**Motion control camera crane on track: product brief**

**Who and why**
- A rental house wants a servo crane that repeats film camera moves for effects and product shots.
- Hire crews set it up on studio floors and take it apart for transport.

**What it must do**
- Carry 35 kg of camera and lens.
- Travel along its track at 3 m/s, turn at 40°/s, and raise the camera at 0.65 m/s near mid-height.
- Pan, tilt and roll at 120°/s, and drive focus and zoom.
- Reach 1.2 m from the turning axis at mid-height.
- Bring the lens from 0.75 m to 1.6 m above the floor without tipping the camera.
- Turn and pan endlessly, tilt from straight up to straight down, and roll 150° each way.
- Repeat a pass within 1 mm at the lens.

**Size and place**
- One length of track: at most 3.5 m long and 0.95 m wide over its feet, with 1.4 m of usable travel. Lengths must join.
- At most 350 kg with one length of track, without the payload.
- Dry indoor sets with dusty floors, uneven by up to 20 mm.

**Safety**
- Free-standing at a 10° lean with full payload, in any direction.
- Stop buttons on the crane and at the operator's desk.
- The camera must not drop when power fails.
- The crane must stay on its track if control fails at full speed.

**Must fit**
- 3/8-16 camera screws, 15 mm lens rods, and lens rings with module 0.8 teeth.
- Single-phase 230 V, 16 A.

**Making**
- Six a year, by a small machine and sheet-metal shop.
- No moulds or dies for this product. The shop's folding press cannot close deep, narrow boxes.

## Design

**What the brief loads**

The payload weighs 35 × 9.81 = 343 N. I take 280 kg as everything that rolls, payload included. At 3 m/s that is 0.5 × 280 × 3² = 1,260 J to stop.

**1. A short boom with a level arm**
- A 1.2 m boom with the head at its tip loads the lift with 343 × 1.2 = 412 N m.
- I use an 820 mm boom and a 552 mm arm that stays level. The payload then loads the lift with 343 × 0.82 = 281 N m, and reach is 1,372 mm with the boom level.
- The pivot stands 1,353 mm up and the lens hangs 160 mm below the nose pivot. From 41.5° down to 47.8° up, the lens runs from 0.65 to 1.80 m.

**2. A link keeps the arm level**
- The arm's overhang puts 343 × 0.552 = 189 N m on the nose from the payload alone. A servo there would need a drive far larger than the head's 40 N m units.
- Two 15 mm bars, 176 mm above the boom's pins, do it without a motor.

**3. A screw lifts the boom**
- A motor on the pivot would need a reducer for about 600 N m. A 25 × 10 ball screw uses the boom as its lever.
- The motor gives 2.4 N m × 2π / 0.01 m × 0.9 = 1,360 N. The lever is 454 mm with the boom level, so about 600 N m; at the top it is 324 mm, so 440 N m against an estimated load of 370.
- Four steel plates of about 9.6 kg ride on a tray at the tail as counterweights.
- The 5.3 N m brake holds 3.3 kN at the nut, or 1.08 kN m at the top. Two belts run side by side, and either holds the boom.
- The foot floats 2 mm each way on its axle, so the trunnion alone places the screw sideways.

**4. A tapered turret**
- The eight-sided shell is 4 mm 5052 sheet, about 524 mm across at its foot and 294 mm at its top.
- A straight column of the top width would have (294/524)³, about 18%, of the bending stiffness at the foot.
- One of the foot width would be struck by the lowered boom. The front is cut down for the boom and the back recessed for its tail.

**5. Turning without play at the ring gear**
- A slewing ring with 252 teeth meets a split 28-tooth pinion. With a 50:1 gearbox that is 450:1, so 40°/s needs 3,000 rpm.
- The gearbox's 40 N m gives about 340 N m at the ring. The payload's inertia is 35 × 1.372² = 66 kg m²; reaching 40°/s in half a second takes 92 N m of that.

**6. Rack, not friction wheels**
- Driven wheels carrying half of 280 kg at a friction of 0.3 pull 410 N before they slip, while stopping from 3 m/s within a metre takes 1,260 N.
- A module 2 rack with a 30-tooth pinion and a 3:1 belt gives 450 N continuous and 1,300 N peak. At 3 m/s the motor turns at 2,865 rpm.
- A roller on the rack's back keeps the teeth in mesh.
- Two size 20 rails, 600 mm apart, carry four wiped carriages. The beams are 40 × 80 slot profile on five ties, with 14 levelling feet.
- With 35 kg and the boom across the track, feet 372 mm from the middle would let the crane tip at an estimated 5°. The ties hold their feet 432 mm out, which gives about 9°, and two 15 kg steel bars on the ties bring it past 10°.

**7. Stopping at the track's ends**
- The drive caps speed over the last metre before each limit cam. The motor brakes at 1,300 / 280 = 4.6 m/s².
- The cams sit 200 mm before the buffers and leave 1,434 mm of travel.
- If nothing brakes and the motor still pushes, each damper takes 1,260 + 1,300 × 0.15 = 1,455 J of its 1,700 J. At 85% stroke efficiency the peak is 1,455 / (0.85 × 0.15) = 11.4 kN.
- Half the stroke, 75 mm, would peak at 21.3 kN and put an estimated 11.4 kN m on the slewing ring, against its 9. With 150 mm it sees about 6.1 kN m.
- Four M8 bolts through the beam hold each buffer block. Rails and rack run far enough to carry the dolly through the stroke.

**8. A head held on both sides**
- A one-sided head would hang the payload 286 mm from the tilt bearing: 343 × 0.286 = 98 N m. An idler bearing on the other side shares it.
- Pan and tilt each have the same milled housing, with a torque motor and a 100:1 hollow reducer, rated 40 N m.
- Five M5 class 12.9 screws close the jaw on each tube. At 8 N m they give about 8 kN each, 40 kN together, against an estimated 23 kN to close it.
- The roll ring leaves the tilt an estimated 24 N m nose-heavy. A 35 kg camera set 24 / 343 = 70 mm behind the tilt axis balances it; a light one leaves the motor to hold it. So the tilt has a brake.

**9. Roll around the lens**
- A roll motor behind the camera would limit its length. A ring lets the lens pass through.
- The drum turns in a 300 mm bearing at 10:1 and gives 20 N m, enough for a 35 kg camera 20 / 343 = 58 mm off the roll axis, before the platform's own weight is counted.

**10. Power through turning joints**
- The track and rotate drives and the supplies ride in the dolly; the lift drive sits on a hatch in the turret, and the pan and tilt drives in their own units.
- Slip rings at rotate, pan and tilt carry power and signals. A coiled lead limits roll to 180° each way.
- The loom runs outside the turret and partly through the boom.

**Making six a year**
- **Plates** (6061): laser-cut, then bored or tapped. Outlines stay flat.
- **Turret and boom skins** (5052): laser-cut, folded and TIG welded from open shells. The boom's hubs are bored after welding, so heat cannot pull the bearing seats out of line.
- **End box**: one deep wall is folded and the opposite one welded on, because the press cannot fold both.
- **Housings, brackets and clamps** (6061): milled from solid; twelve drive housings a year do not justify a mould.
- **Axles and pins** (C45 and stainless): turned.
- **Ballast bars** (mild steel flat): sawn and drilled.
- **Roll drum** (7075): turned and hobbed.
- **Bought**: rails, rack, screw, bearings, reducers, motors, drives, dampers, slip rings.
- Sawn profile ends and welds are deburred by hand.

**Assembly and service**
1. Build the track; fit ballast bars, rails, carriages, rack and buffers.
2. Build the dolly on the bench and lower it onto the carriages.
3. Fit deck, slewing ring, slip ring and turntable.
4. Bolt on the turret, rear frame and one cheek; bring in the boom, then the second cheek.
5. Fit the nut arm to the trunnion, slide the actuator in, push its foot axle home and bolt the arm to the nut.
6. Add post, link, weight carrier, arm and head.
7. Load the weights, then the camera.

The rotate drive comes out downward on its plate, and the lift drive comes out with its hatch.

**Check against the brief**
- **Payload 35 kg:** met by the drives' ratings, with the camera balanced as above; the moment on the pan and tilt bearings is to be tested. A buffer stop at 11,400 / 280 = 41 m/s² puts 35 × 41 × 0.364 = 520 N m on the pan bearing from the payload alone, which must first be set against the reducer's moment rating.
- **Track speed 3 m/s:** missed on one length, where √(4.64 × 1.434) = 2.6 m/s is the limit. Two lengths would give the run-up, once they join. Is that enough, or does the buyer need 3 m/s on one length, with a stronger drive?
- **Other speeds:** met; 40°/s turning, 0.74 m/s at the camera, 120°/s at the head.
- **Focus and zoom:** met only for lenses the motors can reach. On an 88 mm lens ring they reach with the lens axis 48 or 60 mm above the plate, but not at 72 mm. Above 84 mm the rod block must come out and the motors need another mount.
- **Reach:** met, 1.37 m.
- **Lens height, camera level:** met, 0.65 to 1.80 m.
- **Endless turn:** met; all lines pass the base slip ring, and the joint has no stop.
- **Endless pan:** met only for rigs that stay within 470 mm of the pan axis. Longer ones can strike the nose post.
- **Roll:** 180° each way, met only for rigs that stay within 170 mm of the lens axis behind the ring.
- **Tilt:** met only for rigs that stay within 280 mm of the tilt axis. Longer ones strike the pan unit. The buyer must say whether these limits on pan, roll and tilt suit the rigs; if not, arm, roll ring or drop tubes must grow.
- **Repeat within 1 mm:** to be tested. The track pinion is not split and keeps about 0.1 mm of play, and the rotate gearbox has play of its own. Each arcminute of that is 0.04 mm at the lens, so its limit must be worked out before the gearbox is ordered.
- **Track size and travel:** met; 3.31 m over the dampers, 0.94 m over the floor pads, 1.43 m of travel.
- **Joining lengths:** missed. Lugs bolt the beams together, but the short rail to fill the buffers' place is not designed yet. The 477 rack teeth span 2,997.1 mm, so with 3,000 mm beams the next rack's teeth would lie 2.9 mm out of step. A saw cut strays too far to set the teeth, so the beams are 2,996 mm long, a millimetre shorter than the rack, and are shimmed at the joint until both racks are in step. Each beam's short rail is then 2,997.1 − 2,760 = 237 mm long, and the limit cams at the joint must come off with the buffers.
- **Mass:** to be tested. A tally with drives, supplies, ballast and a small camera comes to 341 kg, still to be weighed, and leaves only 9 kg of the 350, from which the floor anchors must still come.
- **Uneven floor:** met; the feet adjust 28 mm.
- **Dust:** to be tested; carriages have wipers and the slewing and roll bearings are sealed, but the boom's taper rollers are only shielded.
- **10° lean:** met on paper, still to be tested. The worst case is 35 kg with the boom across the track and about 20° up. By estimate, payload and head then pull 107 kg m to that side, arm and post 10, boom, link, lift and track motor 10, and the counterweights and rear frame take back 27. So the centre of the 374 kg lies 100 / 374 = 0.267 m out and an estimated 0.79 m up, and (0.432 − 0.267) / 0.79 = 0.21 is the tangent of over 11°.
- **Stop buttons:** met on the crane; the desk's button has its socket in the dolly but comes with the desk, so it stays open until a desk with one is specified. Motors brake first, and spring brakes close 1 s later.
- **Power failure:** met for lift, tilt and roll, which have brakes. The tilt's holds 0.8 × 100 = 80 N m against 24, the roll's 4 × 10 = 40 against 20. Rotate and pan have only shorted motors, so the track must be level.
- **Staying on the track:** missed as long as nothing holds the track to the floor. If every brake fails, the dampers' 11.4 kN may make a loose track slide or rear, even with its ballast. Floor anchors at the track's ends must take the push and hold the track down, and have to be sized. The stop is then to be tested, with the track held fast; before that, the damper's maker must confirm its rating and the 150 mm stroke in an M42 body. Where a studio forbids drilling, the drive's safety-rated speed limit must keep the dolly slow enough for a loose track; that speed has to be worked out too.
- **Camera screws, rods, lens gears:** met for 3/8-16 screws and module 0.8 gears. The rod block takes only one 15 mm rod; it lies 64 mm to the side of the lens axis. Accessories that sit on a pair need two bores, 30 mm to each side of that axis, so the block must be redrawn.
- **230 V, 16 A:** missed on paper, the real draw still to be tested. Ratings add up to 3.8 kW against 3.68 kW, so all axes cannot run flat out together for long. The control must slow a move as a whole, all axes alike, when its rms draw would pass 16 A; that function has yet to be written. The track's run-up alone peaks at 1,300 × 3 = 3.9 kW before losses; whether the fuses ride through that must still be checked.
- **Six a year without moulds or dies:** met.
- **Set-up and transport by hire crews:** not shown. The weight of each part they lift, and the order of taking down, must be worked out.

The model that follows doesn't have the short joining rail, the floor anchors, the bores for a pair of rods or a lens motor mount for larger lenses yet. I hold back its release until these are designed and the speed for a loose track is worked out.

design.py (build123d, millimetres) builds the pieces and their assembly, and ends with product, the parts list, where each made piece names the folder of its shop programs. Its other words: bodies: what moves as one, the first standing still; joins: how the copies of a body hold; joints: a tree, each at 0 in the pose drawn; stops: copies that meet at the end of a range; loops: pins that close a linkage; couples: gears, screws, belts and cables; cables: drawn only; order: each copy with the way it comes from, and how far; show: about six seconds of the product at work; yearly: how many are made in a year; spec: the ratings, loads, sizes and flows of such a product; drives: what moves each axis; tools: tool points with their payload; unit: two parts of one bought reducer or screw; tolerances: datums, sizes and fits that matter, by piece. Part 1 of 7:

FILE: design.py
"""Motion control camera crane on one section of track: dolly, turret, boom with levelling link, arm, and a pan, tilt and roll head."""
import math
from contextlib import contextmanager
from functools import cache, partial
from typing import NamedTuple

from build123d import *


DOLLY_X = -20  # the dolly's place on the track
SWING = -15  # the turret, from the line of the track
PIVOT_Z = 1353  # boom pivot above the floor
BOOM_L = 820  # boom pivot to nose pivot
LINK_RISE = 176  # the levelling link's pins above the boom's
DIP = 10  # the line of the boom's pins, below level
BOOM_SKEW = 2  # the boom's body dips this much more than its pins
BOOM_DIP = DIP + BOOM_SKEW
LIFT_DOWN, LIFT_UP = 41.5, 47.8  # from level: 1.15 m at the nose
REACH = 552  # nose pivot to pan axis
HEAD_Z = 172  # the head's cross tubes above the nose pivot
PAN = 35
TILT_DROP = 332  # tilt axis below the cross tubes
TILT = 4

# ---------------------------------------------------------------- Screws, ISO 4762, 7380 and 10642
PITCH = {3: 0.5, 4: 0.7, 5: 0.8, 6: 1, 8: 1.25, 10: 1.5, 12: 1, 16: 1.5}  # M12 and M16 are the fine threads of sensors and sockets
CLEAR = {3: 3.4, 4: 4.5, 5: 5.5, 6: 6.6, 8: 9, 10: 11}
COUNTERBORE = {3: 6.5, 4: 7.5, 5: 9.5, 6: 11, 8: 15, 10: 18}
CAP_HEAD = {3: (5.5, 2.5), 4: (7, 3), 5: (8.5, 4), 6: (10, 5), 8: (13, 6), 10: (16, 8)}  # diameter, key
BUTTON_HEAD = {3: (5.7, 1.65, 2), 4: (7.6, 2.2, 2.5), 5: (9.5, 2.75, 3), 6: (10.5, 3.3, 4), 8: (14, 4.4, 5), 10: (17.5, 5.5, 6)}  # diameter, height, key
FLAT_HEAD = 2.24  # times the thread
BEARINGS = {6201: (12, 32, 10), 6002: (15, 32, 9), 6004: (20, 42, 12)}  # bore, outside, width
SPHERICALS = {15: (15, 26, 9, 12, 22), 20: (20, 35, 12, 16, 29)}  # ISO 12240-1: bore, outside, width of the outer ring and of the inner, ball
LEAD_IN, SET_SCREW = 0.5, (5, 6)
TIGHT, TIGHTER = 0.01, 0.04  # on the diameter, where a bearing's ring is pressed in or on: small ones, and large ones in aluminium
UP, DOWN, FRONT, REAR, NEAR, FAR = (0, 0, 1), (0, 0, -1), (-1, 0, 0), (1, 0, 0), (0, -1, 0), (0, 1, 0)
ON, UNDER = (Align.CENTER, Align.CENTER, Align.MIN), (Align.CENTER, Align.CENTER, Align.MAX)
BOTH = (-1, 1)

# ---------------------------------------------------------------- Materials and finishes
ALU, SHEET, EXTRUDED, HARD_ALU = "aluminium 6061-T6", "aluminium 5052-H32", "aluminium 6063-T6", "aluminium 7075-T6"
STEEL, MILD, STAINLESS = "steel C45", "mild steel S235", "stainless steel 304"
BLACK, SILVER, BRONZE = "#1b1b1d anodised aluminium", "anodised aluminium", "#b4783c anodised aluminium"
BLACK_COAT, GREY_COAT = "#1d1e20 paint", "#62666b paint"


class Screws(NamedTuple):
    """A pattern of screws. at: points on the face that they enter; way: toward their heads; grip: from that face to the thread."""

    d: int
    length: int
    way: tuple
    at: list
    grip: float
    sink: float = 0
    head: str = "cap"
    locked: bool = False

    def only(self, test):
        return self._replace(at=[p for p in self.at if test(*p)])

    def deep(self, depth):
        return [tuple(Vector(p) - Vector(self.way) * depth) for p in self.at]


def sin(degrees):
    return math.sin(math.radians(degrees))


def cos(degrees):
    return math.cos(math.radians(degrees))


def ring(radius, count, start=0):
    return [(radius * cos(start + 360 * k / count), radius * sin(start + 360 * k / count)) for k in range(count)]


def grid(x, y):
    return [(i * x, j * y) for i in BOTH for j in BOTH]


def level(points, z):
    return [(x, y, z) for x, y in points]


def mirrored(half):
    """A whole outline from its right half."""
    return [*half, *[(-p[0], *p[1:]) for p in half[::-1] if p[0]]]


def rect(x0, x1, y0, y1, r=0):
    return [(x0, y0, r), (x1, y0, r), (x1, y1, r), (x0, y1, r)]


def turned_by(point, degrees):
    return point[0] * cos(degrees) - point[1] * sin(degrees), point[0] * sin(degrees) + point[1] * cos(degrees)


def moved(screws, x=0, y=0, z=0):
    return screws._replace(at=[(p[0] + x, p[1] + y, p[2] + z) for p in screws.at])


def half_turned(screws):
    return screws._replace(at=[(-x, -y, z) for x, y, z in screws.at], way=(-screws.way[0], -screws.way[1], screws.way[2]))


def flipped(screws):
    """The same screws from the other side of the middle plane, y = 0."""
    return screws._replace(at=[(x, -y, z) for x, y, z in screws.at], way=(screws.way[0], -screws.way[1], screws.way[2]))


# ---------------------------------------------------------------- Track: one 3 m section
TRACK_L, BEAM_L, GAUGE = 3000, 2996, 600  # the beams are a little shorter than the rack, and shims at a joint set the teeth in step
PROFILE, BEAM_H = 40, 80  # slot 8 aluminium profiles, 40 x 40 and 40 x 80
SLOT = [(4, 0), (4, 4.5), (10, 4.5), (10, 6.5), (4.5, 12.2)]  # half a slot: across, deep
LIP, CORE = SLOT[1][1], 6.8
TIE_XS, TIE_L, TIE_Z = [600 * k for k in range(-2, 3)], 784, 45
BEAM_Z = TIE_Z + PROFILE
RAIL_Z = BEAM_Z + BEAM_H
RAIL_L, RAIL_W, RAIL_H, RAIL_WAIST, RAIL_SINK, RAIL_PITCH = 2760, 20, 17.5, 14.6, 8.5, 60  # size 20 profile rail; it runs up to the buffers, to carry the dolly through their stroke
RAIL_STRIP = (14, 0.3)  # it covers the screws, for the carriages' wipers
CARRIAGE_H, CARRIAGE_L, CARRIAGE_BODY, CARRIAGE_W, CARRIAGE_HOLES = 30, 77.5, 50.5, 63, grid(20, 26.5)
GUSSET_Y, GUSSET_H = GAUGE / 2 - PROFILE, 25
FOOT_Y, FOOT_D, FOOT_TOP = 432, 36, 72
PAD = (130, 110, 6)
BRACKET_W = 30
BRACKET = [(0, 34), (56, 34, 3), (56, 48, 3), (12, 48, 4.5), (12, BEAM_Z, 3), (0, BEAM_Z)]
END_FOOT_X, END_FOOT_Y, END_BRACKET_W, END_LUG = 1472, 360, 50, 22  # a foot under each end of a beam, which the crew would pack up with sandbags
END_BRACKET = [*BRACKET[:3], (12, 48, 9.5), (12, 84, 9.5), (END_LUG, 96, 3), (END_LUG, 134, 3), (0, 134)]
DRAW_HOLE = (END_LUG / 2, 124)  # an M8 bolt through the lugs draws two sections together, and a short rail takes the buffers' place
RACK_MODULE, RACK_TEETH, RACK, RACK_Z, RACK_HOLE_Y = 2, 477, 20, 120, 2.5
POST_W, POST_FOOT = 30, (80, 6)
BUFFER_X, BUFFER_L, BUFFER_Y, BUFFER_Z = -1492, 100, -2, 238
BUFFER = [(-32, 128), (-20, 128), (-20, RAIL_Z), (20, RAIL_Z), (20, 215, 10), (24, 225), (24, 264, 25), (-28, 264, 25), (-28, 203, 10), (-32, 199)]
DAMPER_D, DAMPER_BACK, DAMPER_FRONT, DAMPER_TIP, RING_NUT = 42, 162, 30, 215, (52, 8)
DAMPER_STROKE, DAMPER_ROD, DAMPER_NECK, DAMPER_BUTTON = 150, 14, (32, 44), (31, 18)  # across, and to where the neck reaches; across, long
RAIL_HOLES = [(x, 0, RAIL_H) for x in range((RAIL_PITCH - RAIL_L) // 2, RAIL_L // 2, RAIL_PITCH)]
RAIL_SCREWS = Screws(5, 20, UP, RAIL_HOLES, RAIL_H, RAIL_SINK)
BEAM_SCREWS = Screws(8, 50, DOWN, [(0, s * GAUGE / 2, TIE_Z) for s in BOTH], PROFILE)
GUSSET_SCREWS = Screws(8, 50, DOWN, [(0, s * GUSSET_Y, TIE_Z) for s in BOTH], PROFILE)
BALLAST, BALLAST_Y = (2440, 80, 10), 140  # flat steel bars along the ties keep the crane standing at a lean
BALLAST_SCREWS = Screws(6, 20, UP, [(0, s * BALLAST_Y, BEAM_Z + BALLAST[2]) for s in BOTH], BALLAST[2])
BRACKET_SCREW = Screws(8, 25, FAR, [(0, TIE_L / 2 + 12, TIE_Z + PROFILE / 2)], 12)
END_BRACKET_SCREWS = Screws(8, 25, FAR, [(x, (GAUGE + PROFILE) / 2 + END_LUG, BEAM_Z + PROFILE / 2) for x in (-12, 12)], END_LUG, 7)
RACK_SCREW = Screws(6, 25, UP, [(0, 0, RACK_Z + RACK)], RACK, 6.5)
POST_FOOT_SCREWS = Screws(6, 16, UP, [(0, s * 31, BEAM_Z + POST_FOOT[1]) for s in BOTH], POST_FOOT[1])
BUFFER_SCREWS = Screws(6, 22, NEAR, [(x, -32, RAIL_Z - PROFILE / 2) for x in (-34, 34)], 12)
BUFFER_BOLTS = Screws(8, 100, DOWN, [(25 * (k - 1.5), 0, BEAM_Z - 2) for k in range(4)], BEAM_H + 2)  # class 12.9; through the beam, they take the blow
CAM_LEAD = 200  # a limit switch meets its cam so far before the buffer
CAM = (CAM_LEAD + DAMPER_STROKE + 5, 25, 6)  # on the near beam's inner face, it covers the switch to the end of the buffer's stroke
CAM_Y, CAM_Z = (PROFILE - GAUGE) / 2 + CAM[2], RAIL_Z - PROFILE / 2
CAM_SCREWS = Screws(6, 16, FAR, [(s * (CAM[0] / 2 - 25), CAM_Y, CAM_Z) for s in BOTH], CAM[2], head="flat")

# ---------------------------------------------------------------- Dolly and track drive
CARRIAGE_X = 270
SHOE_Z, SHOE_T, SHOE = RAIL_Z + CARRIAGE_H, 20, rect(-55, 42, -34, 34, 6)
FRAME_X, FRAME_T, FRAME_Z, DECK_Z = 220, 20, SHOE_Z + SHOE_T, 390
FRAME_OUTLINE = mirrored([(200, 158, 10), (255, FRAME_Z, 10), (332, FRAME_Z), (332, 338, 12), (362, 348, 18), (362, DECK_Z, 18)])
FRAME_SIDE_WINDOWS = [(64, FRAME_Z), (130, FRAME_Z), (200, 250), (200, 362), (64, 362)], [(242, 315), (314, 250), (314, 372), (242, 372)]  # their sills rise toward the side plate, which backs the frame against the buffer
FRAME_WINDOWS = [rect(-45, 45, 202, 366, 12), *[[(s * y, z, 12) for y, z in window] for s in BOTH for window in FRAME_SIDE_WINDOWS]]
SIDE_Y, SIDE_T, TRAY_T = 215, 10, 3
TRAY_Z = FRAME_Z + TRAY_T
SIDE_WINDOW, PANEL, PANEL_T = rect(-170, 170, 250, 356, 10), rect(-190, 190, 232, 374, 6), 2
PANEL_Y, PANEL_Z = SIDE_Y + SIDE_T + PANEL_T, 303
ISOLATOR_X, STOP_X, FAN_X, FAN = -90, 0, 100, (80, 25, 71.5)  # the fan's side, depth and holes
INLET_XS = (-130, -90, -50)  # mains, network and the desk's stop button, in the fan panel
PANEL_EARTH = (-155, 275)
CARRIAGE_SCREWS = Screws(6, 20, UP, level(CARRIAGE_HOLES, FRAME_Z), SHOE_T, 8)
SHOE_SCREWS = Screws(8, 25, DOWN, [(FRAME_X + FRAME_T / 2 - CARRIAGE_X, y, SHOE_Z) for y in (-16, 16)], SHOE_T, 9)
SIDE_SCREWS = Screws(6, 30, REAR, [(FRAME_X + FRAME_T, s * (SIDE_Y + SIDE_T / 2), z) for s in BOTH for z in (240, 360)], FRAME_T)
TRAY_SCREWS = Screws(4, 10, DOWN, [(x, s * (SIDE_Y + SIDE_T / 2), FRAME_Z) for s in BOTH for x in (-160, 160)], TRAY_T, head="button")
PANEL_SCREWS = Screws(4, 10, FAR, [(x, PANEL_Y, PANEL_Z + z) for x, z in grid(181, 62)], PANEL_T, head="button")
FAN_SCREWS = Screws(4, 10, FAR, [(FAN_X + x, PANEL_Y, PANEL_Z + z) for x, z in grid(FAN[2] / 2, FAN[2] / 2)], PANEL_T, head="button")
ISOLATOR_SCREWS = Screws(4, 12, UP, level(grid(18, 18)[::3], 5), 5 + PANEL_T, head="button")
ELECTRICS = {  # on the tray: x, y, length, width, height
    "Head supply": (-90, -135, 240, 115, 41),
    "Control supply": (120, -150, 159, 97, 30),
    "Track servo drive": (-120, 125, 160, 65, 130),
    "Servo drive": (120, 125, 160, 65, 130),
    "Mains filter": (-165, 10, 85, 55, 40),
    "Contactor": (-85, 10, 45, 75, 85),
    "Safety relay": (140, 62, 100, 45, 60),
    "Shunt regulator": (-158, 65, 94, 41, 35),
}
CONTROL_BOARD, CONTROL_AT, CONTROL_HOLES, BOARD_T, STANDOFF_H = (110, 76), (135, -10), grid(50, 33), 1.6, 10
TRAY_EARTHS, LUG_Z, LUG_END = [(160, -75), (-200, -48)], 0.6, (18, 0, 3.1)  # for the inlet, and for the filter and the slip ring
TRAY_GLAND = (35, 35)  # for the limit switches
BULKHEAD_T, BULKHEAD_GROMMETS = 3, {"Front": [(85, 290), (135, 325), (-15, 345)], "Rear": [(83, 315)]}  # seen from the dolly's middle
BULKHEAD_SCREWS = Screws(4, 10, FRONT, [(FRAME_X - BULKHEAD_T, s * y, z) for s in BOTH for y, z in ((54.5, 260), (190, 376))], BULKHEAD_T, head="button")
STANDOFF_SCREWS = Screws(3, 6, DOWN, level(CONTROL_HOLES, -TRAY_T), TRAY_T, head="button")
BOARD_SCREWS = Screws(3, 6, UP, level(CONTROL_HOLES, BOARD_T), BOARD_T, head="button")
BELT_PITCH, BELT_LAND, BELT_BACK, BELT_TOOTH = 5, 0.61, 0.9, (1.25, 1.8, 1.2)  # AT5: half a tooth at tip and root, its height
TRACK_BELT = (72, 24, 120, 25)  # teeth of the first pulley, of the second and of the belt; width
PINION_TEETH = 30
TRACK_PINION = (-410, RACK_MODULE - RACK / 2 - RACK_MODULE * PINION_TEETH / 2)
ROLLER = (12, 35, 10)  # it runs on the rack's back, across from the pinion, and takes the force that would part their teeth
ROLLER_AT = (TRACK_PINION[0], (RACK + ROLLER[1]) / 2 + 0.02)
CASE_Z, CASE_FLOOR, LID_T, PULLEY_Z = 150, 16, 12, 175
CASE_X = -FRAME_X - FRAME_T
CASE = [(CASE_X, -108), (CASE_X, 192), (-462, 192, 10), (-462, 60, 20), (-486, 10, 20), (-486, -78, 10), (-450, -116, 10), (-370, -116, 10), (-350, -108, 20)]
CASE_CHAMBER = [(-345, 178, 14), (-448, 178, 14), (-448, 56, 20), (-474, 6, 20), (-474, -72, 14), (-444, -104, 14), (-376, -104, 14), (-345, -72, 14)]
CASE_WINDOW = rect(-330, -262, -92, 176, 14)
LID_Z = FRAME_Z + LID_T
CASE_SCREWS = Screws(8, 35, REAR, [(-FRAME_X, y, z) for y in (-70, 70) for z in (172, 200)], FRAME_T)
LID_SCREWS = Screws(5, 16, UP, level([(-455, 184), (-337, 184), (-480, -30), (-410, -110), (-337, -98), (-251, 40)], LID_Z), LID_T, 5.5)
LID_DOWELS = [(-456, 90), (-337, -20)]
TRACK_MOTOR = (90, 80, 100, 180, 50)  # flange, pilot, screw circle, length, shaft length
MOTOR_SHAFT, KEY, KEY_PROUD = 19, 6, 2.5
END_BOX, BOX_T, BOX_BEND = (-500, CASE_X - 2, -165, -53, 365), 3, 4  # front, back, near, far, top
BOX_SOCKETS = [(x, z) for x in (-472, -436, -400) for z in (335, 298)]
BOX_INLET, GROMMET = (-470, END_BOX[3], 300), (30, 24)  # the grommet's hole and bore
CLINCH_HOLE = 5.4
BOX_EARTH, LID_EARTH = (-290, END_BOX[3] - BOX_T, 288), (-412, 45)
BOX_SCREWS = Screws(5, 14, UP, [(x, -80, LID_Z + BOX_T) for x in (-440, -362)], BOX_T)
HOOD_SCREWS = [Screws(4, 10, (0, s, 0), [(x, y, LID_Z + 35) for x in (-480, -400)], BOX_T, head="button") for s, y in zip(BOTH, END_BOX[2:4])]
RESISTOR, RESISTOR_AT = (46, 110, 158), (-358, 25)
RESISTOR_SCREWS = Screws(4, 14, DOWN, level([(0, -45), (0, 45)], -LID_T), LID_T, 6.5)
COVER = mirrored([(118, FRAME_X + FRAME_T + 2), (82, FRAME_X + FRAME_T + 2), (82, 375), (50, 410)])  # across, along
COVER_Z, COVER_T = (170, 384), 2
COVER_SCREWS = Screws(4, 10, REAR, [(FRAME_X + FRAME_T + COVER_T, s * 106, z) for s in BOTH for z in (190, 374)], COVER_T, head="button")
SENSOR_L, TRACK_SENSOR = 45, (CASE_X - 11, RACK_HOLE_Y)  # inductive, M12 x 1; it finds the holes in the rack
SOCKET_D, SOCKET_TAIL, PLUG_L = 16, 15, 48  # M12 circular connectors, M16 x 1.5 in the panel
SENSOR_GAP, HOLDER, HOLDER_Y = 2, (22, 15), -246  # a limit switch's holder hangs on each end frame
HOLDER_SCREWS = Screws(5, 35, REAR, [(FRAME_X + FRAME_T + HOLDER[0], HOLDER_Y, z) for z in (222, 240)], HOLDER[0])
LIMIT_X = FRAME_X + FRAME_T + HOLDER[0] / 2
STRIKER_D, STRIKER_L, STRIKER_Y = 36, 20, GAUGE / 2 + BUFFER_Y  # it meets the buffer so early that carriages and pinion stay on rail and rack through the stroke
STRIKER_X = FRAME_X + FRAME_T + STRIKER_L
STRIKER_SCREW = Screws(6, 25, UP, [(0, 0, 0)], STRIKER_L, 7)
BUFFER_REACH = -BUFFER_X - BUFFER_L - DAMPER_TIP - STRIKER_X


def belt_span(belt):
    """The distance between the pulleys that an endless belt gives, the lean of its runs, and the two pitch radii."""
    r1, r2 = (n * BELT_PITCH / (2 * math.pi) for n in belt[:2])
    span = belt[2] * BELT_PITCH / 4
    for _ in range(20):
        lean = math.asin((r1 - r2) / span)
        span = (belt[2] * BELT_PITCH - r1 * (math.pi + 2 * lean) - r2 * (math.pi - 2 * lean)) / (2 * math.cos(lean))
    return span, lean, r1, r2


def motor_screws(motor):
    """M5 with washers in the flange's 6.6 holes: the motor slides 0.8 each way to tighten its belt."""
    return Screws(5, 20, UP, level(ring(motor[2] / 2, 4, 45), 11), 11)


MOTOR_PLAY = 1.8
TRACK_MOTOR_AT = (TRACK_PINION[0], TRACK_PINION[1] + belt_span(TRACK_BELT)[0])
TRACK_MOTOR_SCREWS = motor_screws(TRACK_MOTOR)

# ---------------------------------------------------------------- Rotate ring
DECK_AF, DECK_T = 660, 10
DECK_TOP = DECK_Z + DECK_T
WINDOWS = [[(*turned_by(p, 60 * k - 30), 16) for p in ((60, -18), (176, -85), (203, 0), (176, 85), (60, 18))] for k in range(6)]  # in deck and turntable
SLEW_BORE, SLEW_RACE, SLEW_RIM, SLEW_H, SLEW_STEP = 424, 458, 496, 32, 6
SLEW_MODULE, SLEW_TEETH, ROTATE_TEETH, SLEW_FACE = 2, 252, 28, 20
SLEW_INNER_R, SLEW_OUTER_R = 220, 239
SLEW_SEAT = 1.5  # each ring sits so deep in a milled groove, which faces its seat and centres it
ROTATE_PINION_X = SLEW_MODULE * (SLEW_TEETH + ROTATE_TEETH) / 2
ROTATE_MOTOR, ROTATE_SHAFT = (62, 50, 70, 203), 16  # flange, pilot, screw circle, length
ROTATE_PLATE, ROTATE_PLATE_T, ROTATE_DOWEL = rect(-36, 36, -60, 60, 8), 6, (0, 50)  # it swings on its dowel to set the mesh, and comes off downward with motor and pinion
ROTATE_PINION_Z, SPLIT = ROTATE_PLATE_T + DECK_T + SLEW_STEP, 0.07  # each half of a split pinion is sprung so far toward its flank
TABLE_D, TABLE_T, TABLE_Z = 660, 12, DECK_TOP + SLEW_STEP + SLEW_H
SKIRT_T, SKIRT_H, SKIRT_SET_BACK = 4, 30, 6
SLIP_RING = (80, 100, 110, 76)  # body, its length, its flange, the rotor's flange
SLIP_TOP, SLIP_PIN = TABLE_Z - 2, (32, 0)  # the rotor stands free of the turntable, whose pin turns it by a slot
HOME_SENSOR = turned_by((SLEW_OUTER_R, 0), 45)
DECK_SCREWS = Screws(6, 16, UP, level(grid(FRAME_X + FRAME_T / 2, 170) + grid(120, SIDE_Y + SIDE_T / 2), DECK_TOP), DECK_T, 6.2)
SLEW_SCREWS = Screws(6, 35, UP, level(ring(SLEW_INNER_R, 12, 15), DECK_TOP + SLEW_H), SLEW_H + SLEW_SEAT, 7)
TABLE_SCREWS = Screws(6, 16, UP, level(ring(SLEW_OUTER_R, 12, 15), TABLE_Z + TABLE_T), TABLE_T - SLEW_SEAT, 6.5)
ROTATE_MOTOR_SCREWS = Screws(5, 14, UP, level(ring(ROTATE_MOTOR[2] / 2, 4, 45), ROTATE_PLATE_T), ROTATE_PLATE_T, head="flat", locked=True)
ROTATE_PLATE_SCREWS = Screws(5, 16, DOWN, level(grid(24, ROTATE_DOWEL[1]), -1), ROTATE_PLATE_T + 1)  # with washers, in 6.6 holes
ROTATE_PINION_SCREW = Screws(5, 12, UP, [(0, 0, ROTATE_PINION_Z + SLEW_FACE + 2)], 2, head="button", locked=True)
TABLE_EARTH = turned_by((80, 0), 120)
SLIP_SCREWS = Screws(4, 14, UP, level(ring(48, 4), DECK_TOP + 5), 5)

# ---------------------------------------------------------------- Turret
FLANGE_D, FLANGE_T, FLANGE_Z, FLANGE_OPENING = 650, 10, TABLE_Z + TABLE_T, 240
TURRET_Z, TURRET_TOP, TURRET_T, TURRET_BEND = FLANGE_Z + FLANGE_T, 1127.3, 4, 5
TURRET_FOOT, TURRET_NECK = 258, 143  # from the axis to the inside of a facet
FRONT_TOP, THROAT = 1065, 84  # the boom dips into the turret's front and its tail into the back, between these walls
RECESS_X, RECESS_KNEE, RECESS_FOOT = 40, 900, 720
CAP_Z, CAP_T, CAP_AF, CAP_FRONT = 1128, 12, 320, -90
CHEEK_Z, CHEEK_Y, CHEEK_T, CHEEK_W, CHEEK_TIP = CAP_Z + CAP_T, 85, 20, 176, 26
CHEEK_HOLE_Z, CHEEK_HOLE_D = 1236, 94
RIM_D, RIM_T = 126, 2
CHEEK_BLOCK, CHEEK_BLOCK_H = (-70, 42), 30
AXLE_D, AXLE_CAP_D, AXLE_CAP_SINK = 25, 64, 6
ACTUATOR_PIN, ACTUATOR_Y = (-262, 748), 142
STRUT_YS, STRUT_T, STRUT_EYE, STRUT_TOES = (82, 202), 12, 22, (-282, -204)  # the far face of each strut
TRUSS_Y, TRUSS_T, SOLE_T = 272, 15, 10
TRUSS_Z = TURRET_Z + SOLE_T
TRUSS = [(0, TRUSS_Z), (270, TRUSS_Z), (365, 524, 8), (365, 594, 8), (426, 599, 8), (426, 711, 8), (345, 712, 20), (318, 724, 8), (0, 476)]
TRUSS_WINDOWS = [[(78, 494, 6), (255, 494, 10), (176, 572, 8)], [(203, 592, 8), (288, 508, 8), (340, 538, 8), (340, 580, 8), (298, 596, 8), (298, 668, 8)]]
SOLE = [(-22, 316, 10), (-22, 267, 4), (118, 267, 10), (190, 194, 6), (232, 194, 10), (276, 262, 10), (276, 296, 6)]
CROSS_BEAM, CROSS_BEAM_AT = (100, 5), (370, 655)  # side, wall
BOLT_R = 300
FLANGE_SCREWS = Screws(10, 20, UP, level(ring(BOLT_R, 8), TURRET_Z), FLANGE_T, head="button")
SOLE_SCREWS = Screws(10, 30, UP, [(x, y, TRUSS_Z) for x, y in ring(BOLT_R, 8) if x > -1 and abs(y) > 1], FLANGE_T + SOLE_T, head="button")
BLOCK_SCREWS = Screws(10, 30, UP, [(x, s * 48, CHEEK_Z + CHEEK_BLOCK_H) for x in (-52, 14) for s in BOTH], CHEEK_BLOCK_H, 11)
CHEEK_SCREWS = Screws(10, 25, FAR, [(x, CHEEK_Y + CHEEK_T, CHEEK_Z + CHEEK_BLOCK_H / 2) for x in (-30, 0, 30)], CHEEK_T, 11)
RIM_SCREWS = Screws(5, 12, FAR, [(s * 55, CHEEK_Y + CHEEK_T + RIM_T, CHEEK_HOLE_Z) for s in BOTH], RIM_T, head="button")
AXLE_SCREW = Screws(8, 20, UP, [(0, 0, 6)], 6, head="flat")
PIVOT_HOLE = 27  # past a 6201 bearing's outer ring
HATCH_Z, HATCH, HATCH_T, HATCH_OPENING = 690, (146, 230), 3, (110, 200)  # in the far facet, it carries the lift drive
HATCH_SCREWS = Screws(4, 8, UP, level([(s * 65, y) for s in BOTH for y in (-105, 0, 105)], HATCH_T), HATCH_T, head="button")
HATCH_DRIVE_X, HATCH_RESISTOR_X, HATCH_EARTH = -14, 40, (-20, 90)
LIFT_RESISTOR = (165, 20, 40)
LIFT_RESISTOR_SCREWS = Screws(4, 8, DOWN, level([(-70, 0), (70, 0)], -HATCH_T), HATCH_T, head="button")


def apothem(z):
    return TURRET_FOOT + (TURRET_NECK - TURRET_FOOT) * (z - TURRET_Z) / (TURRET_TOP - TURRET_Z)


def octagon(half):
    return ring(half / cos(22.5), 8, 22.5)


# ---------------------------------------------------------------- Boom: x runs back along its body from the pivot
BOOM_T, BOOM_BEND = 3, 4
BOOM_SIDE, BOOM_RIDGE, BOOM_EAVE, BOOM_ROOF = 77, 43, 75, 125  # inside: half widths and heights
NOSE_PIN = turned_by((-BOOM_L, 0), -BOOM_SKEW)
NOSE_END = [(NOSE_PIN[0] + x, NOSE_PIN[1] + z) for x, z in ((-45, -35), (-52, 0))]
NOSE_CHIN, NOSE_BROW, NOSE_CROWN = (NOSE_PIN[0] + x for x in (25, -35, 20))
MITRE = (161, 205, 221)  # where the tail begins: at the floor, the eave and the roof
TAIL_APEX, TAIL_END, TAIL_FLOOR, TAIL_PLATE_T = (1434, 0, -1076), 525, -232, 8  # the tail tapers toward this point
TAIL_PIN, TAIL_EYE_R, TAIL_EYE_W = (571, -224), 22, 79
RIB_XS = (-740, -430, -120, 100)
HUB_D, HUB_L, HUB_BORE = 70, 164, 45
TAPER = (25, 52, 16.25, 13)  # 30205: bore, outside, width in all, outer ring's width
SHIELD_D, SHIELD_T, BOOM_INLET = 68, CHEEK_Y - HUB_L / 2, (-380, -40)
TRUNNION, TRUNNION_D, TRUNNION_Y = (-462, -48), 32, 100
TRUNNION_COLLAR, TRUNNION_SCREW = 2, Screws(6, 16, UP, [(0, 0, 4)], 4, head="flat")
EYE_SCREWS = Screws(6, 30, REAR, [(TAIL_PIN[0] + TAIL_EYE_R, s * 9, z) for s in BOTH for z in (-186, TAIL_PIN[1])], TAIL_PIN[0] + TAIL_EYE_R - TAIL_END - TAIL_PLATE_T, 38)
PIVOT_SCREW, PIVOT_NIP = Screws(10, 16, UP, [(0, 0, 0)], 0), 0.5  # a pivot's stack is so much longer than its screw's shoulder, and the head clamps it

# ---------------------------------------------------------------- Levelling link, in line with the boom's body, from its rear pin
LINK_Y, LINK_T, LINK_EYE = 66.5, 15, 20
LINK_LOW, LINK_HIGH = 21, 51
LINK_AXLE = SPHERICALS[20]  # the front pin runs from one post plate to the other
HORNS, HORN_R = [(-26, 101), (-342, 96), (-615, 84)], 11
BRACE_XS, BRACE_T = (-310, -56), 4
BRACE_SCREWS = Screws(4, 12, UP, [(x, s * (LINK_Y + LINK_T / 2), LINK_HIGH + BRACE_T) for x in (BRACE_XS[0] + 12, sum(BRACE_XS) / 2, BRACE_XS[1] - 12) for s in BOTH], BRACE_T, head="button")
HORN_SCREWS = Screws(6, 25, FAR, [(x, LINK_Y + LINK_T, z) for x, z in HORNS], LINK_T, head="button")
ROD_D, ROD_END = 12, (30, 12, 22.2, 16, 50, 22)  # eye, its width, ball, its width, to the end of the shank, thread
ROD_THREAD, ROD_ENGAGED = 32, 18

# ---------------------------------------------------------------- Weight carrier, from the tail pin
CARRIER_RISE = 38
TRAY, CARRIER_T, CARRIER_TOP = (12, 337, 300), 10, 50  # front, back, width
LUG_Y, LUG_T, LUG_R, LUG_L = 48, 12, 28, 190
ROD_PIN, MAST_Y, MAST_T, MAST_XS = (309, 157), 13, 20, (293, 333)
WEIGHT, WEIGHT_X, WEIGHT_COUNT = (235, 260, 20), 172, 4
HANDLE_D, HANDLE_L, HANDLE_H, HANDLE_R = 10, 180, 42, 20
LUG_SCREWS = Screws(6, 20, UP, [(x, s * (LUG_Y + LUG_T / 2), CARRIER_TOP) for x in (26, 80, 134) for s in BOTH], CARRIER_T, head="flat")
MAST_SCREWS = Screws(6, 20, DOWN, [(x, MAST_Y + MAST_T / 2, CARRIER_TOP - CARRIER_T) for x in (MAST_XS[0] + 9, MAST_XS[1] - 9)], CARRIER_T)
STUD_D, STUD_L, STUD_YS = 10, 106, (-95, 95)  # the weights are lowered over two studs, and stay on them with the nuts off
WEIGHT_TOP = CARRIER_TOP + WEIGHT_COUNT * WEIGHT[2]
STUD_TOP = WEIGHT_TOP + 9
STRAP_SCREWS = Screws(8, 12, UP, [(TRAY[0] + 18, s * (TRAY[2] / 2 - 16), CARRIER_TOP + 2) for s in BOTH], 2)  # their washers hold the transport strap
ROD_FROM = Vector(*turned_by(HORNS[0], BOOM_DIP)) + Vector(0, LINK_RISE)
ROD_TO = Vector(*turned_by(TAIL_PIN, BOOM_DIP)) + Vector(*turned_by(ROD_PIN, CARRIER_RISE))
ROD_SPAN = (ROD_TO - ROD_FROM).length
ROD_L = round(ROD_SPAN - 2 * (ROD_END[4] - ROD_ENGAGED))


# ---------------------------------------------------------------- Lift actuator: z runs up its screw from the pin at its foot
def to_trunnion(dip):
    """From the actuator's foot to the trunnion, with the boom's pins dipping so much."""
    return Vector(*turned_by(TRUNNION, dip + BOOM_SKEW)) + Vector(0, PIVOT_Z) - Vector(*ACTUATOR_PIN)


TO_TRUNNION = to_trunnion(DIP)
ACTUATOR_LEAN = math.degrees(math.atan2(-TO_TRUNNION.X, TO_TRUNNION.Y))
NUT_ARM = 93  # from the nut up to the trunnion
NUT_Z, NUT_LOW, NUT_HIGH = (to_trunnion(dip).length - NUT_ARM for dip in (DIP, LIFT_DOWN, -LIFT_UP))  # the buffers leave 15 more below, and 9 above
SCREW_D, SCREW_LEAD, NUT_D, NUT_L, NUT_FLANGE = 25, 10, 40, 64, (62, 48, 12)
LIFT_BELT, LIFT_MOTOR, LIFT_MOTOR_ANGLE = (30, 30, 72, 16), (80, 70, 90, 175, 40), 78
TWIN_W = LIFT_BELT[3] / 2  # two belts lie side by side, and either holds the boom on the brake alone
LIFT_MOTOR_AT = turned_by((belt_span(LIFT_BELT)[0], 0), LIFT_MOTOR_ANGLE)
COVER_FOOT, COVER_FLOOR, BASE_Z, BASE_TOP, BOSS_TOP, LIFT_PULLEY_Z = 24, 36, 70, 82, 104, 42
BASE = [(-50, -42, 8), (36, -42, 8), (50, -28, 8), (50, 36, 20), (68, 60, 20), (68, 151, 8), (-24, 151, 8), (-50, 62, 20)]
THRUST = (20, 47, 28)  # a pair of 7204 bearings
CHANNEL, CHANNEL_TOP, WEB_Y = (100, 50, 6), 886, 54
CHANNEL_IN = CHANNEL[0] / 2 - CHANNEL[2]
CHANNEL_SECTION = mirrored([(CHANNEL_IN, WEB_Y), *[(x, WEB_Y + CHANNEL[2] - CHANNEL[1]) for x in (CHANNEL_IN, CHANNEL[0] / 2)], (CHANNEL[0] / 2, WEB_Y + CHANNEL[2])])
SCREW_TOP, SCREW_END = 872, 17
LIFT_RAIL_L, LIFT_RAIL_Z = 766, (BOSS_TOP + SCREW_TOP) / 2
NUT_BLOCK = (64, 2 * (WEB_Y - CARRIAGE_H), 52)
ARM_T, TRIP = 15, CARRIAGE_BODY / 2 + 1  # a limit switch trips 1 past the end of the stroke
LIFT_SENSORS = [*[((CARRIAGE_W / 2 + SENSOR_GAP, WEB_Y - 25, z), REAR) for z in (round(NUT_LOW - TRIP), 236)], ((29, WEB_Y - 20 + SENSOR_GAP, round(NUT_HIGH + TRIP)), FAR)]  # lower limit, home, upper limit: they see the carriage's flange
SENSOR_WALLS = [(CHANNEL[0] / 2, y, z) if way == REAR else (x, WEB_Y + CHANNEL[2], z) for (x, y, z), way in LIFT_SENSORS]
END_BUFFERS = {"Lower": (46, 18, BOSS_TOP), "Upper": (40, 10, SCREW_TOP - 10)}  # across, high, from
CHANNEL_EARTH = (-32, WEB_Y + CHANNEL[2], 330)
FOOT_FLOAT = 2  # the trunnion alone places the actuator sideways: its foot slides on the axle between the welded struts
LUG_YS = (STRUT_YS[0] + FOOT_FLOAT - ACTUATOR_Y, STRUT_YS[1] - STRUT_T - FOOT_FLOAT - ACTUATOR_Y)
LIFT_RAIL_SCREWS = Screws(5, 14, UP, [(RAIL_PITCH * k, 0, RAIL_H) for k in range(-6, 7)], RAIL_H, RAIL_SINK)
CHANNEL_SCREWS = [Screws(6, 16, (s, 0, 0), [(s * CHANNEL[0] / 2, y, z) for y in (22, 43) for z in ((BASE_TOP + BOSS_TOP) / 2, (SCREW_TOP + CHANNEL_TOP) / 2)], CHANNEL[2], head="button") for s in BOTH]
RETAINER_SCREWS = Screws(4, 14, DOWN, level(ring(29, 6), BASE_Z - 4), 4, head="flat")
LIFT_MOTOR_SCREWS = motor_screws(LIFT_MOTOR)
BELT_COVER_SCREWS = Screws(5, 50, DOWN, level([(-40, -30), (38, -22), (-40, 58), (LIFT_MOTOR_AT[0], 144)], COVER_FOOT), BASE_Z - COVER_FOOT, 5.5)
FOOT_SCREWS = Screws(6, 16, UP, level(grid(14, 18), COVER_FLOOR), COVER_FLOOR - COVER_FOOT, 6.5)
NUT_SCREWS = Screws(5, 20, UP, level(ring(25.5, 4, 45), NUT_BLOCK[2] / 2 + NUT_FLANGE[2]), NUT_FLANGE[2], head="button")
NUT_ARM_SCREWS = Screws(6, 65, NEAR, [(x, -NUT_BLOCK[1] / 2 - ARM_T, z) for z, x in CARRIAGE_HOLES], NUT_BLOCK[1] + ARM_T, 6.5)
AXLE_END_SCREW = Screws(8, 16, UP, [(0, 0, 2)], 2, head="button")  # over a large washer

# ---------------------------------------------------------------- Nose post and arm, from the nose pivot
POST_Y, POST_T, POST_XS, POST_ZS, POST_END_T = 97, 15, (-72, 56), (-164, 275), 15
POST_HOLES = [([(0, 49)], 54), ([(s * 34, z) for s in BOTH for z in (109, -9)], 32), ([(38, 232)], 11)]
POST_BULGE, NOSE_AXLE_SEAT, NOSE_JOURNAL = (63, 60, 135), 11, 20
NOSE_NUT, NOSE_THREAD = (38, 10, 1.5), (HUB_L / 2 + 1, POST_Y - 1)  # outside, width, pitch: it preloads the bearings against the axle's collar
NOSE_AXLE_SCREW = Screws(8, 20, FAR, [(0, POST_Y + POST_T, 0)], POST_T - NOSE_AXLE_SEAT + 0.5, head="button")  # it draws that collar to the far plate
POST_STRAP_SCREW = Screws(10, 16, FAR, [(0, POST_Y + POST_T + 2, -130)], 2, head="button")  # its washer holds the transport strap
X_BRACE_ZS, X_BRACE_T = (-150, 222), 3
ARM, ARM_Z = (100, 4), POST_ZS[1] + POST_END_T  # side, wall
ARM_MITRE, ARM_NOSE_L = 20, 54
POST_END_SCREWS = [Screws(8, 30, (0, 0, s), [(x, side * (POST_Y + POST_T / 2), z + s * POST_END_T) for side in BOTH for x in (-50, 40)], POST_END_T, head="button") for s, z in zip(BOTH, POST_ZS)]
X_BRACE_SCREWS = Screws(4, 12, FRONT, [(POST_XS[0] - X_BRACE_T, s * (POST_Y + POST_T / 2), z) for s in BOTH for z in (-135, 36, 207)], X_BRACE_T, head="button")
KEEPER_SCREWS = Screws(3, 8, UP, level(ring(23, 4, 45), 2), 2, head="button")
MOUNT_TOP = ARM_Z - HEAD_Z
MOUNT_SCREWS = Screws(8, 110, UP, level(ring(34, 4), MOUNT_TOP + ARM[0]), ARM[0], 3)

# ---------------------------------------------------------------- Pan and tilt units: z runs out along the output from the middle of the tubes
TUBE_X, TUBE_D, TUBE_WALL, SLIT = 90, 40, 3, 1.5
TUBE_PLAY = 0.2  # drawn tube strays 0.1 each way, and both parts are anodised
UNIT_X, UNIT_YS, UNIT_H, UNIT_R, UNIT_COVER_H = 122, (-85, 145), 30, 12, 18
UNIT_BAY, UNIT_NOOK, UNIT_LEDGE_Z, UNIT_ROOF = rect(-62, 62, 54, 138, 10), rect(-62, 62, -77, -53, 10), -12, 22
UNIT_WAY = rect(-66, 66, 72, 120, 10)  # plugs pass on both sides of the board
REDUCER_Z, REDUCER_RATIO = 22, 100  # strain wave unit, size 20
REDUCER_FLANGE, REDUCER_BODY, REDUCER_OUTPUT = (95, 8), (74, 25.5), (62, 19)  # diameter, height
REDUCER_SHAFT, REDUCER_BORE, REDUCER_INPUT = 26, 21, (34, -31.5)
OUTPUT_Z, INPUT_Z = REDUCER_Z + REDUCER_OUTPUT[1], REDUCER_Z + REDUCER_INPUT[1]
OUTPUT_PILOT = (34, 3)  # it centres what the output carries
STATOR, STATOR_Z, ROTOR_BORE = (70, 51, 10), -20, 40  # outside, bore, stack
MOTOR_CAP_H, CABLE_TUBE, CAPSULE = 10, (19, 15), (25, 40, 44)
MOTOR_CAP_D, MOTOR_CAP_SINK, MOTOR_CAP_PLAY = 92, 2, 0.15
BRAKE_H, BRAKE_DISC = 15, (56, -34, -31.5)  # the tilt's brake lies between housing and motor cap
DRIVE_SLOT, ROTOR_FLOAT, READER_GAP = (4, 10.5), 0.5, 0.6  # a slot in the cable tube turns the slip ring's rotor, which floats in it
AXIS_BOARD_Y, UNIT_SOCKETS = 96, [[(s * 20, y, 8) for s in BOTH] for y in UNIT_YS]
UNIT_CLAMP_SCREWS = Screws(5, 20, UP, [(s * (UNIT_X - 6), y, UNIT_H) for s in BOTH for y in range(-60, 121, 45)], UNIT_H + SLIT / 2, 18)  # class 12.9, at 8 N m
SPOT_FACE_W, SPOT_FACE_Z = 13, UNIT_H - UNIT_R  # a flat in the rounded edge at each screw of a tube clamp, where its drill starts
REDUCER_SCREWS = Screws(3, 16, UP, level(ring(42, 12), REDUCER_Z + REDUCER_FLANGE[1]), REDUCER_FLANGE[1])
ROTOR_SCREWS = Screws(3, 8, DOWN, level(ring(13.75, 6), INPUT_Z - 4.5), 4.5)
MOTOR_CAP_SCREWS = Screws(3, 16, DOWN, level(ring(41, 4, 45), -UNIT_H - MOTOR_CAP_H), MOTOR_CAP_H + MOTOR_CAP_SINK, 3.5)
READER_SCREWS = Screws(3, 8, DOWN, level([(29, -6), (29, 6)], -UNIT_H - MOTOR_CAP_H), 3, head="button")
UNIT_COVER_SCREWS = Screws(4, 25, DOWN, level([(s * 69, y) for s in BOTH for y in (-70, 130)], -UNIT_H - UNIT_COVER_H), UNIT_COVER_H, 0, "button")
OUTPUT_HOLES, CAPSULE_HOLES = ring(23, 8), ring(18, 4, 22.5)
PAN_FLANGE_D, PAN_FLANGE_T, YOKE_T = 135, 10, 14  # the flange's pilot is as high as a yoke is thick
CAPSULE_Z = OUTPUT_Z + YOKE_T
YOKE_SCREWS = Screws(4, 14, UP, level(OUTPUT_HOLES, YOKE_T), YOKE_T, 4.5)
PAN_FLANGE_SCREWS = moved(YOKE_SCREWS, z=OUTPUT_Z)
CAPSULE_SCREWS = Screws(3, 8, UP, level(CAPSULE_HOLES, 3), 3, head="button")
MOUNT_Z, MOUNT_BOX_Z, MOUNT_SIDE, MOUNT_NECK, MOUNT_BORE = OUTPUT_Z + PAN_FLANGE_T, 76, 132, 116, 80
MOUNT_BOX_SCREWS = Screws(6, 65, UP, level(ring(50, 4, 45), MOUNT_TOP), MOUNT_TOP - MOUNT_Z, 10)
MOUNT_SOCKETS = [((*turned_by((MOUNT_SIDE / 2, y), a), 91), (*turned_by((1, 0), a), 0)) for a in (180, 270, 0) for y in (-16, 16)]

# ---------------------------------------------------------------- Head frame, from the pan axis at the cross tubes
NEAR_Y, NEAR_T, FAR_Y, FAR_T = -316, 46, 318, 64
LOBE_X, LOBE_H, NEAR_FOOT, FAR_FOOT, TUBE_TOP, HANGER_Z = 61, 28, -76, -95, -25, -52
THIN_TUBE_D, NEAR_TUBE_FOOT, FAR_TUBE_FOOT = 30, -578, -482
WEB_HOLES = [([(0, -38)], 46), ([(s * 44, z) for s in BOTH for z in (-25, -55)], 20)]
JUNCTION, JUNCTION_TOP = rect(-54, 54, -83, -3, 10), 9
JUNCTION_SCREWS = Screws(3, 8, FAR, [(x, FAR_T / 2 + 2, z) for x in (-60, 60) for z in (-86, -30)], 2, head="button")
JUNCTION_SOCKETS, JUNCTION_GLANDS = [(x, 8, JUNCTION_TOP) for x in (-20, 20)], [(x, -8, FAR_FOOT) for x in (-20, 20)]
LOBE_SCREWS = Screws(4, 20, UP, [(s * (UNIT_X - 6), y, LOBE_H) for s in BOTH for y in (-12, 12)], LOBE_H + SLIT / 2, 16)
IDLER_X, IDLER_H, IDLER_JAW, IDLER_BEARING = 117, 46, 16, (50, 65, 7)
GLUE_GAP, IDLER_FLOAT = 0.03, 1  # the thin idler bearing is set on its stub in retaining compound, since a press would pinch it, and slides in its block
IDLER_SCREWS = Screws(4, 20, NEAR, [(x, -NEAR_T / 2, z) for x, z in grid(IDLER_X - 6, IDLER_H - IDLER_JAW / 2)], NEAR_T / 2 + SLIT / 2, 11)
YOKE_Y, YOKE_W, STUB_FLANGE = FAR_Y - OUTPUT_Z, 70, 23

# ---------------------------------------------------------------- Cradle and roll ring: x runs back along the lens from the tilt axis
RODS, CRADLE_ROD, CRADLE_XS = (264, 77), (25, 3), (-228, 198)
YOKE_H, YOKE_BOSS = RODS[1] + 27, (-4, 31)
YOKE_CLAMP_SCREWS = Screws(5, 20, UP, [(x, s * (YOKE_H - 8), YOKE_BOSS[1]) for s in BOTH for x in (-20, 20)], YOKE_BOSS[1] - YOKE_Y + RODS[0] + SLIT / 2, 7.5)
RING_X, RING_T, RING_R = -200, 45, 193  # the ring's own pieces lie about z, from its front face

ROLL_BEARING, ROLL_MODULE, ROLL_TEETH, ROLL_PINION_TEETH = (300, 340, 20), 1.5, 240, 24
DRUM_BORE, DRUM_L, DRUM_GEAR, FACE_T = 280, 46, (28, 42), 6
EAR_X, EAR_H = RODS[0] + 19, 23
EAR_WINDOW = [(196, 40, 6.5), (238, 66, 6.5), (230, 90, 6.5), (156, 126, 6.5), (186, 80, 60)]
ROLL_PINION_AT = turned_by((ROLL_MODULE * (ROLL_TEETH + ROLL_PINION_TEETH) / 2, 0), -36)
ROLL_MOTOR, ROLL_SHAFT, ROLL_PLATE_T = (42, 140, 25), 10, 6  # diameter, length, pilot
EAR_SCREWS = [Screws(5, 40, (0, s, 0), [(side * RODS[0], s * (RODS[1] + EAR_H + 8), RING_T / 2) for side in BOTH], EAR_H + 8, 13) for s in BOTH]  # through the rods
FACE_SCREWS = Screws(4, 12, DOWN, level(ring(RING_R - 10, 8, 22.5), -FACE_T), FACE_T, head="button")
DRUM_SCREWS = Screws(4, 14, DOWN, level(ring(145, 8), -FACE_T), FACE_T, head="flat")
ROLL_MOTOR_SCREWS = Screws(3, 10, DOWN, level(ring(17.5, 4, 45), 0), ROLL_PLATE_T, head="flat")
ROLL_PLATE_SCREWS = Screws(5, 16, UP, level([(8, -30), (8, 30)], ROLL_PLATE_T), ROLL_PLATE_T, head="button")
PLATFORM_RODS, PLATFORM_L, FOOT_T, FOOT_TOP_Y, SADDLE_T = (42, -148), 230, 36, -128, 50
PLATFORM_EAR, RISER, RISER_COUNT, LENS_BLOCK_X = 31, (90, 12), 3, -75  # without risers and lens rod block the plate lies 120 below the lens axis
CAMERA_Z, CAMERA_PLATE, LENS_BLOCK_H = -48, (115, 150, 12), 36
LENS_BLOCK_TOP = CAMERA_Z - CAMERA_PLATE[2]
SADDLE_TOP = LENS_BLOCK_TOP - LENS_BLOCK_H - RISER_COUNT * RISER[1]
CAMERA_FOOT_SCREWS = Screws(6, 40, UP, level([turned_by((158, 0), a) for a in (240, 265.5, 274.5, 300)], DRUM_L + FOOT_T), FOOT_T, 6.5)
CAMERA_PLATE_SCREWS = Screws(6, 90, UP, level(grid(15, 20), CAMERA_Z), CAMERA_Z - SADDLE_TOP, 6.5)
LENS_DRIVER, LENS_DRIVER_Y = (20, 30, 48), LENS_BLOCK_TOP - LENS_BLOCK_H / 2  # on the block's far side
LENS_DRIVER_SCREWS = Screws(4, 30, REAR, [(RISER[0] / 2 + LENS_DRIVER[0], LENS_DRIVER_Y, z) for z in (-19, 19)], LENS_DRIVER[0])
LENS_ROD, LENS_ROD_WALL, LENS_ROD_AT, LENS_ROD_L = 15, 2, (-64, -76), 165
LENS_MODULE, LENS_TEETH, LENS_GEAR_TEETH, LENS_RING_XS = 0.8, 110, 40, (-122, -82)


# ================================================================ Features
PIECES, MAKERS = {}, {}


def made(name, material, finish, **more):
    def listed(maker):
        PIECES[name] = {"folder": maker.__name__[5:], "material": material, "finish": finish, **more}
        MAKERS[name] = maker
        return maker

    return listed


def bought(name, sold_as, finish=None, grams=None, material=None, **more):
    def listed(maker):
        PIECES[name] = {k: v for k, v in {"bought": sold_as, "finish": finish, "grams": grams, "material": material, **more}.items() if v}
        MAKERS[name] = maker
        return maker

    return listed


def thread(d, start, end, male=False, pitch=None):
    return {"male": male, "d": d, "pitch": pitch or PITCH[d], "from": [round(v, 3) for v in start], "to": [round(v, 3) for v in end]}


def threads_for(screws, depth):
    return [thread(screws.d, a, b) for a, b in zip(screws.deep(screws.grip), screws.deep(screws.grip + depth))]


def xy(z):
    return Plane.XY.offset(z)


def xz(y):
    """Sketches here extrude toward -y."""
    return Plane.XZ.offset(-y)


def yz(x):
    return Plane.YZ.offset(x)


def outline(points, mode=Mode.ADD):
    """A polygon in the open sketch; a third number rounds that corner."""
    corners, ends = [Vector(p[0], p[1]) for p in points], []
    for k, (point, corner) in enumerate(zip(points, corners)):
        radius = point[2] if len(point) > 2 else 0
        a, b = (corners[k - 1] - corner).normalized(), (corners[(k + 1) % len(points)] - corner).normalized()
        half = math.acos(a.dot(b)) / 2
        back = radius / math.tan(half)
        ends.append((corner + a * back, corner + (a + b).normalized() * (radius / math.sin(half) - radius), corner + b * back) if radius else (corner,))
    edges = []
    for this, following in zip(ends, ends[1:] + ends[:1]):
        if len(this) == 3:
            edges.append(Edge.make_three_point_arc(*this))
        if (following[0] - this[-1]).length > 1e-6:
            edges.append(Edge.make_line(this[-1], following[0]))
    face = Face(Wire(edges))
    add(face if face.normal_at().Z > 0 else -face, mode=mode)


def wrapped(wheels, mode=Mode.ADD):
    """The outline that a band takes round (x, y, radius) circles, anticlockwise; a negative radius lies outside it."""
    wheels = [(Vector(w[0], w[1]), w[2] if len(w) > 2 else 0) for w in wheels]
    normals = []
    for (a, r), (b, s) in zip(wheels, wheels[1:] + wheels[:1]):
        normals.append(math.degrees(math.atan2((b - a).Y, (b - a).X) - math.acos((r - s) / (b - a).length)))
    edges = []
    for k, ((a, r), (b, s)) in enumerate(zip(wheels, wheels[1:] + wheels[:1])):
        sweep = (normals[k] - normals[k - 1]) % 360 - 360 * (r < 0)
        if r:
            edges.append(Edge.make_three_point_arc(*[a + Vector(*turned_by((r, 0), normals[k - 1] + t * sweep)) for t in (0, 0.5, 1)]))
        edges.append(Edge.make_line(a + Vector(*turned_by((r, 0), normals[k])), b + Vector(*turned_by((s, 0), normals[k]))))
    face = Face(Wire(edges))
    add(face if face.normal_at().Z > 0 else -face, mode=mode)


def circles(points, d, mode=Mode.SUBTRACT):
    with Locations(*points):
        Circle(d / 2, mode=mode)


def revolved(profile, mode=Mode.ADD):
    """The (radius, z) profile, turned about z."""
    with BuildSketch(Plane.XZ) as section:
        outline(profile)
    revolve(section.sketch, Axis.Z, mode=mode)
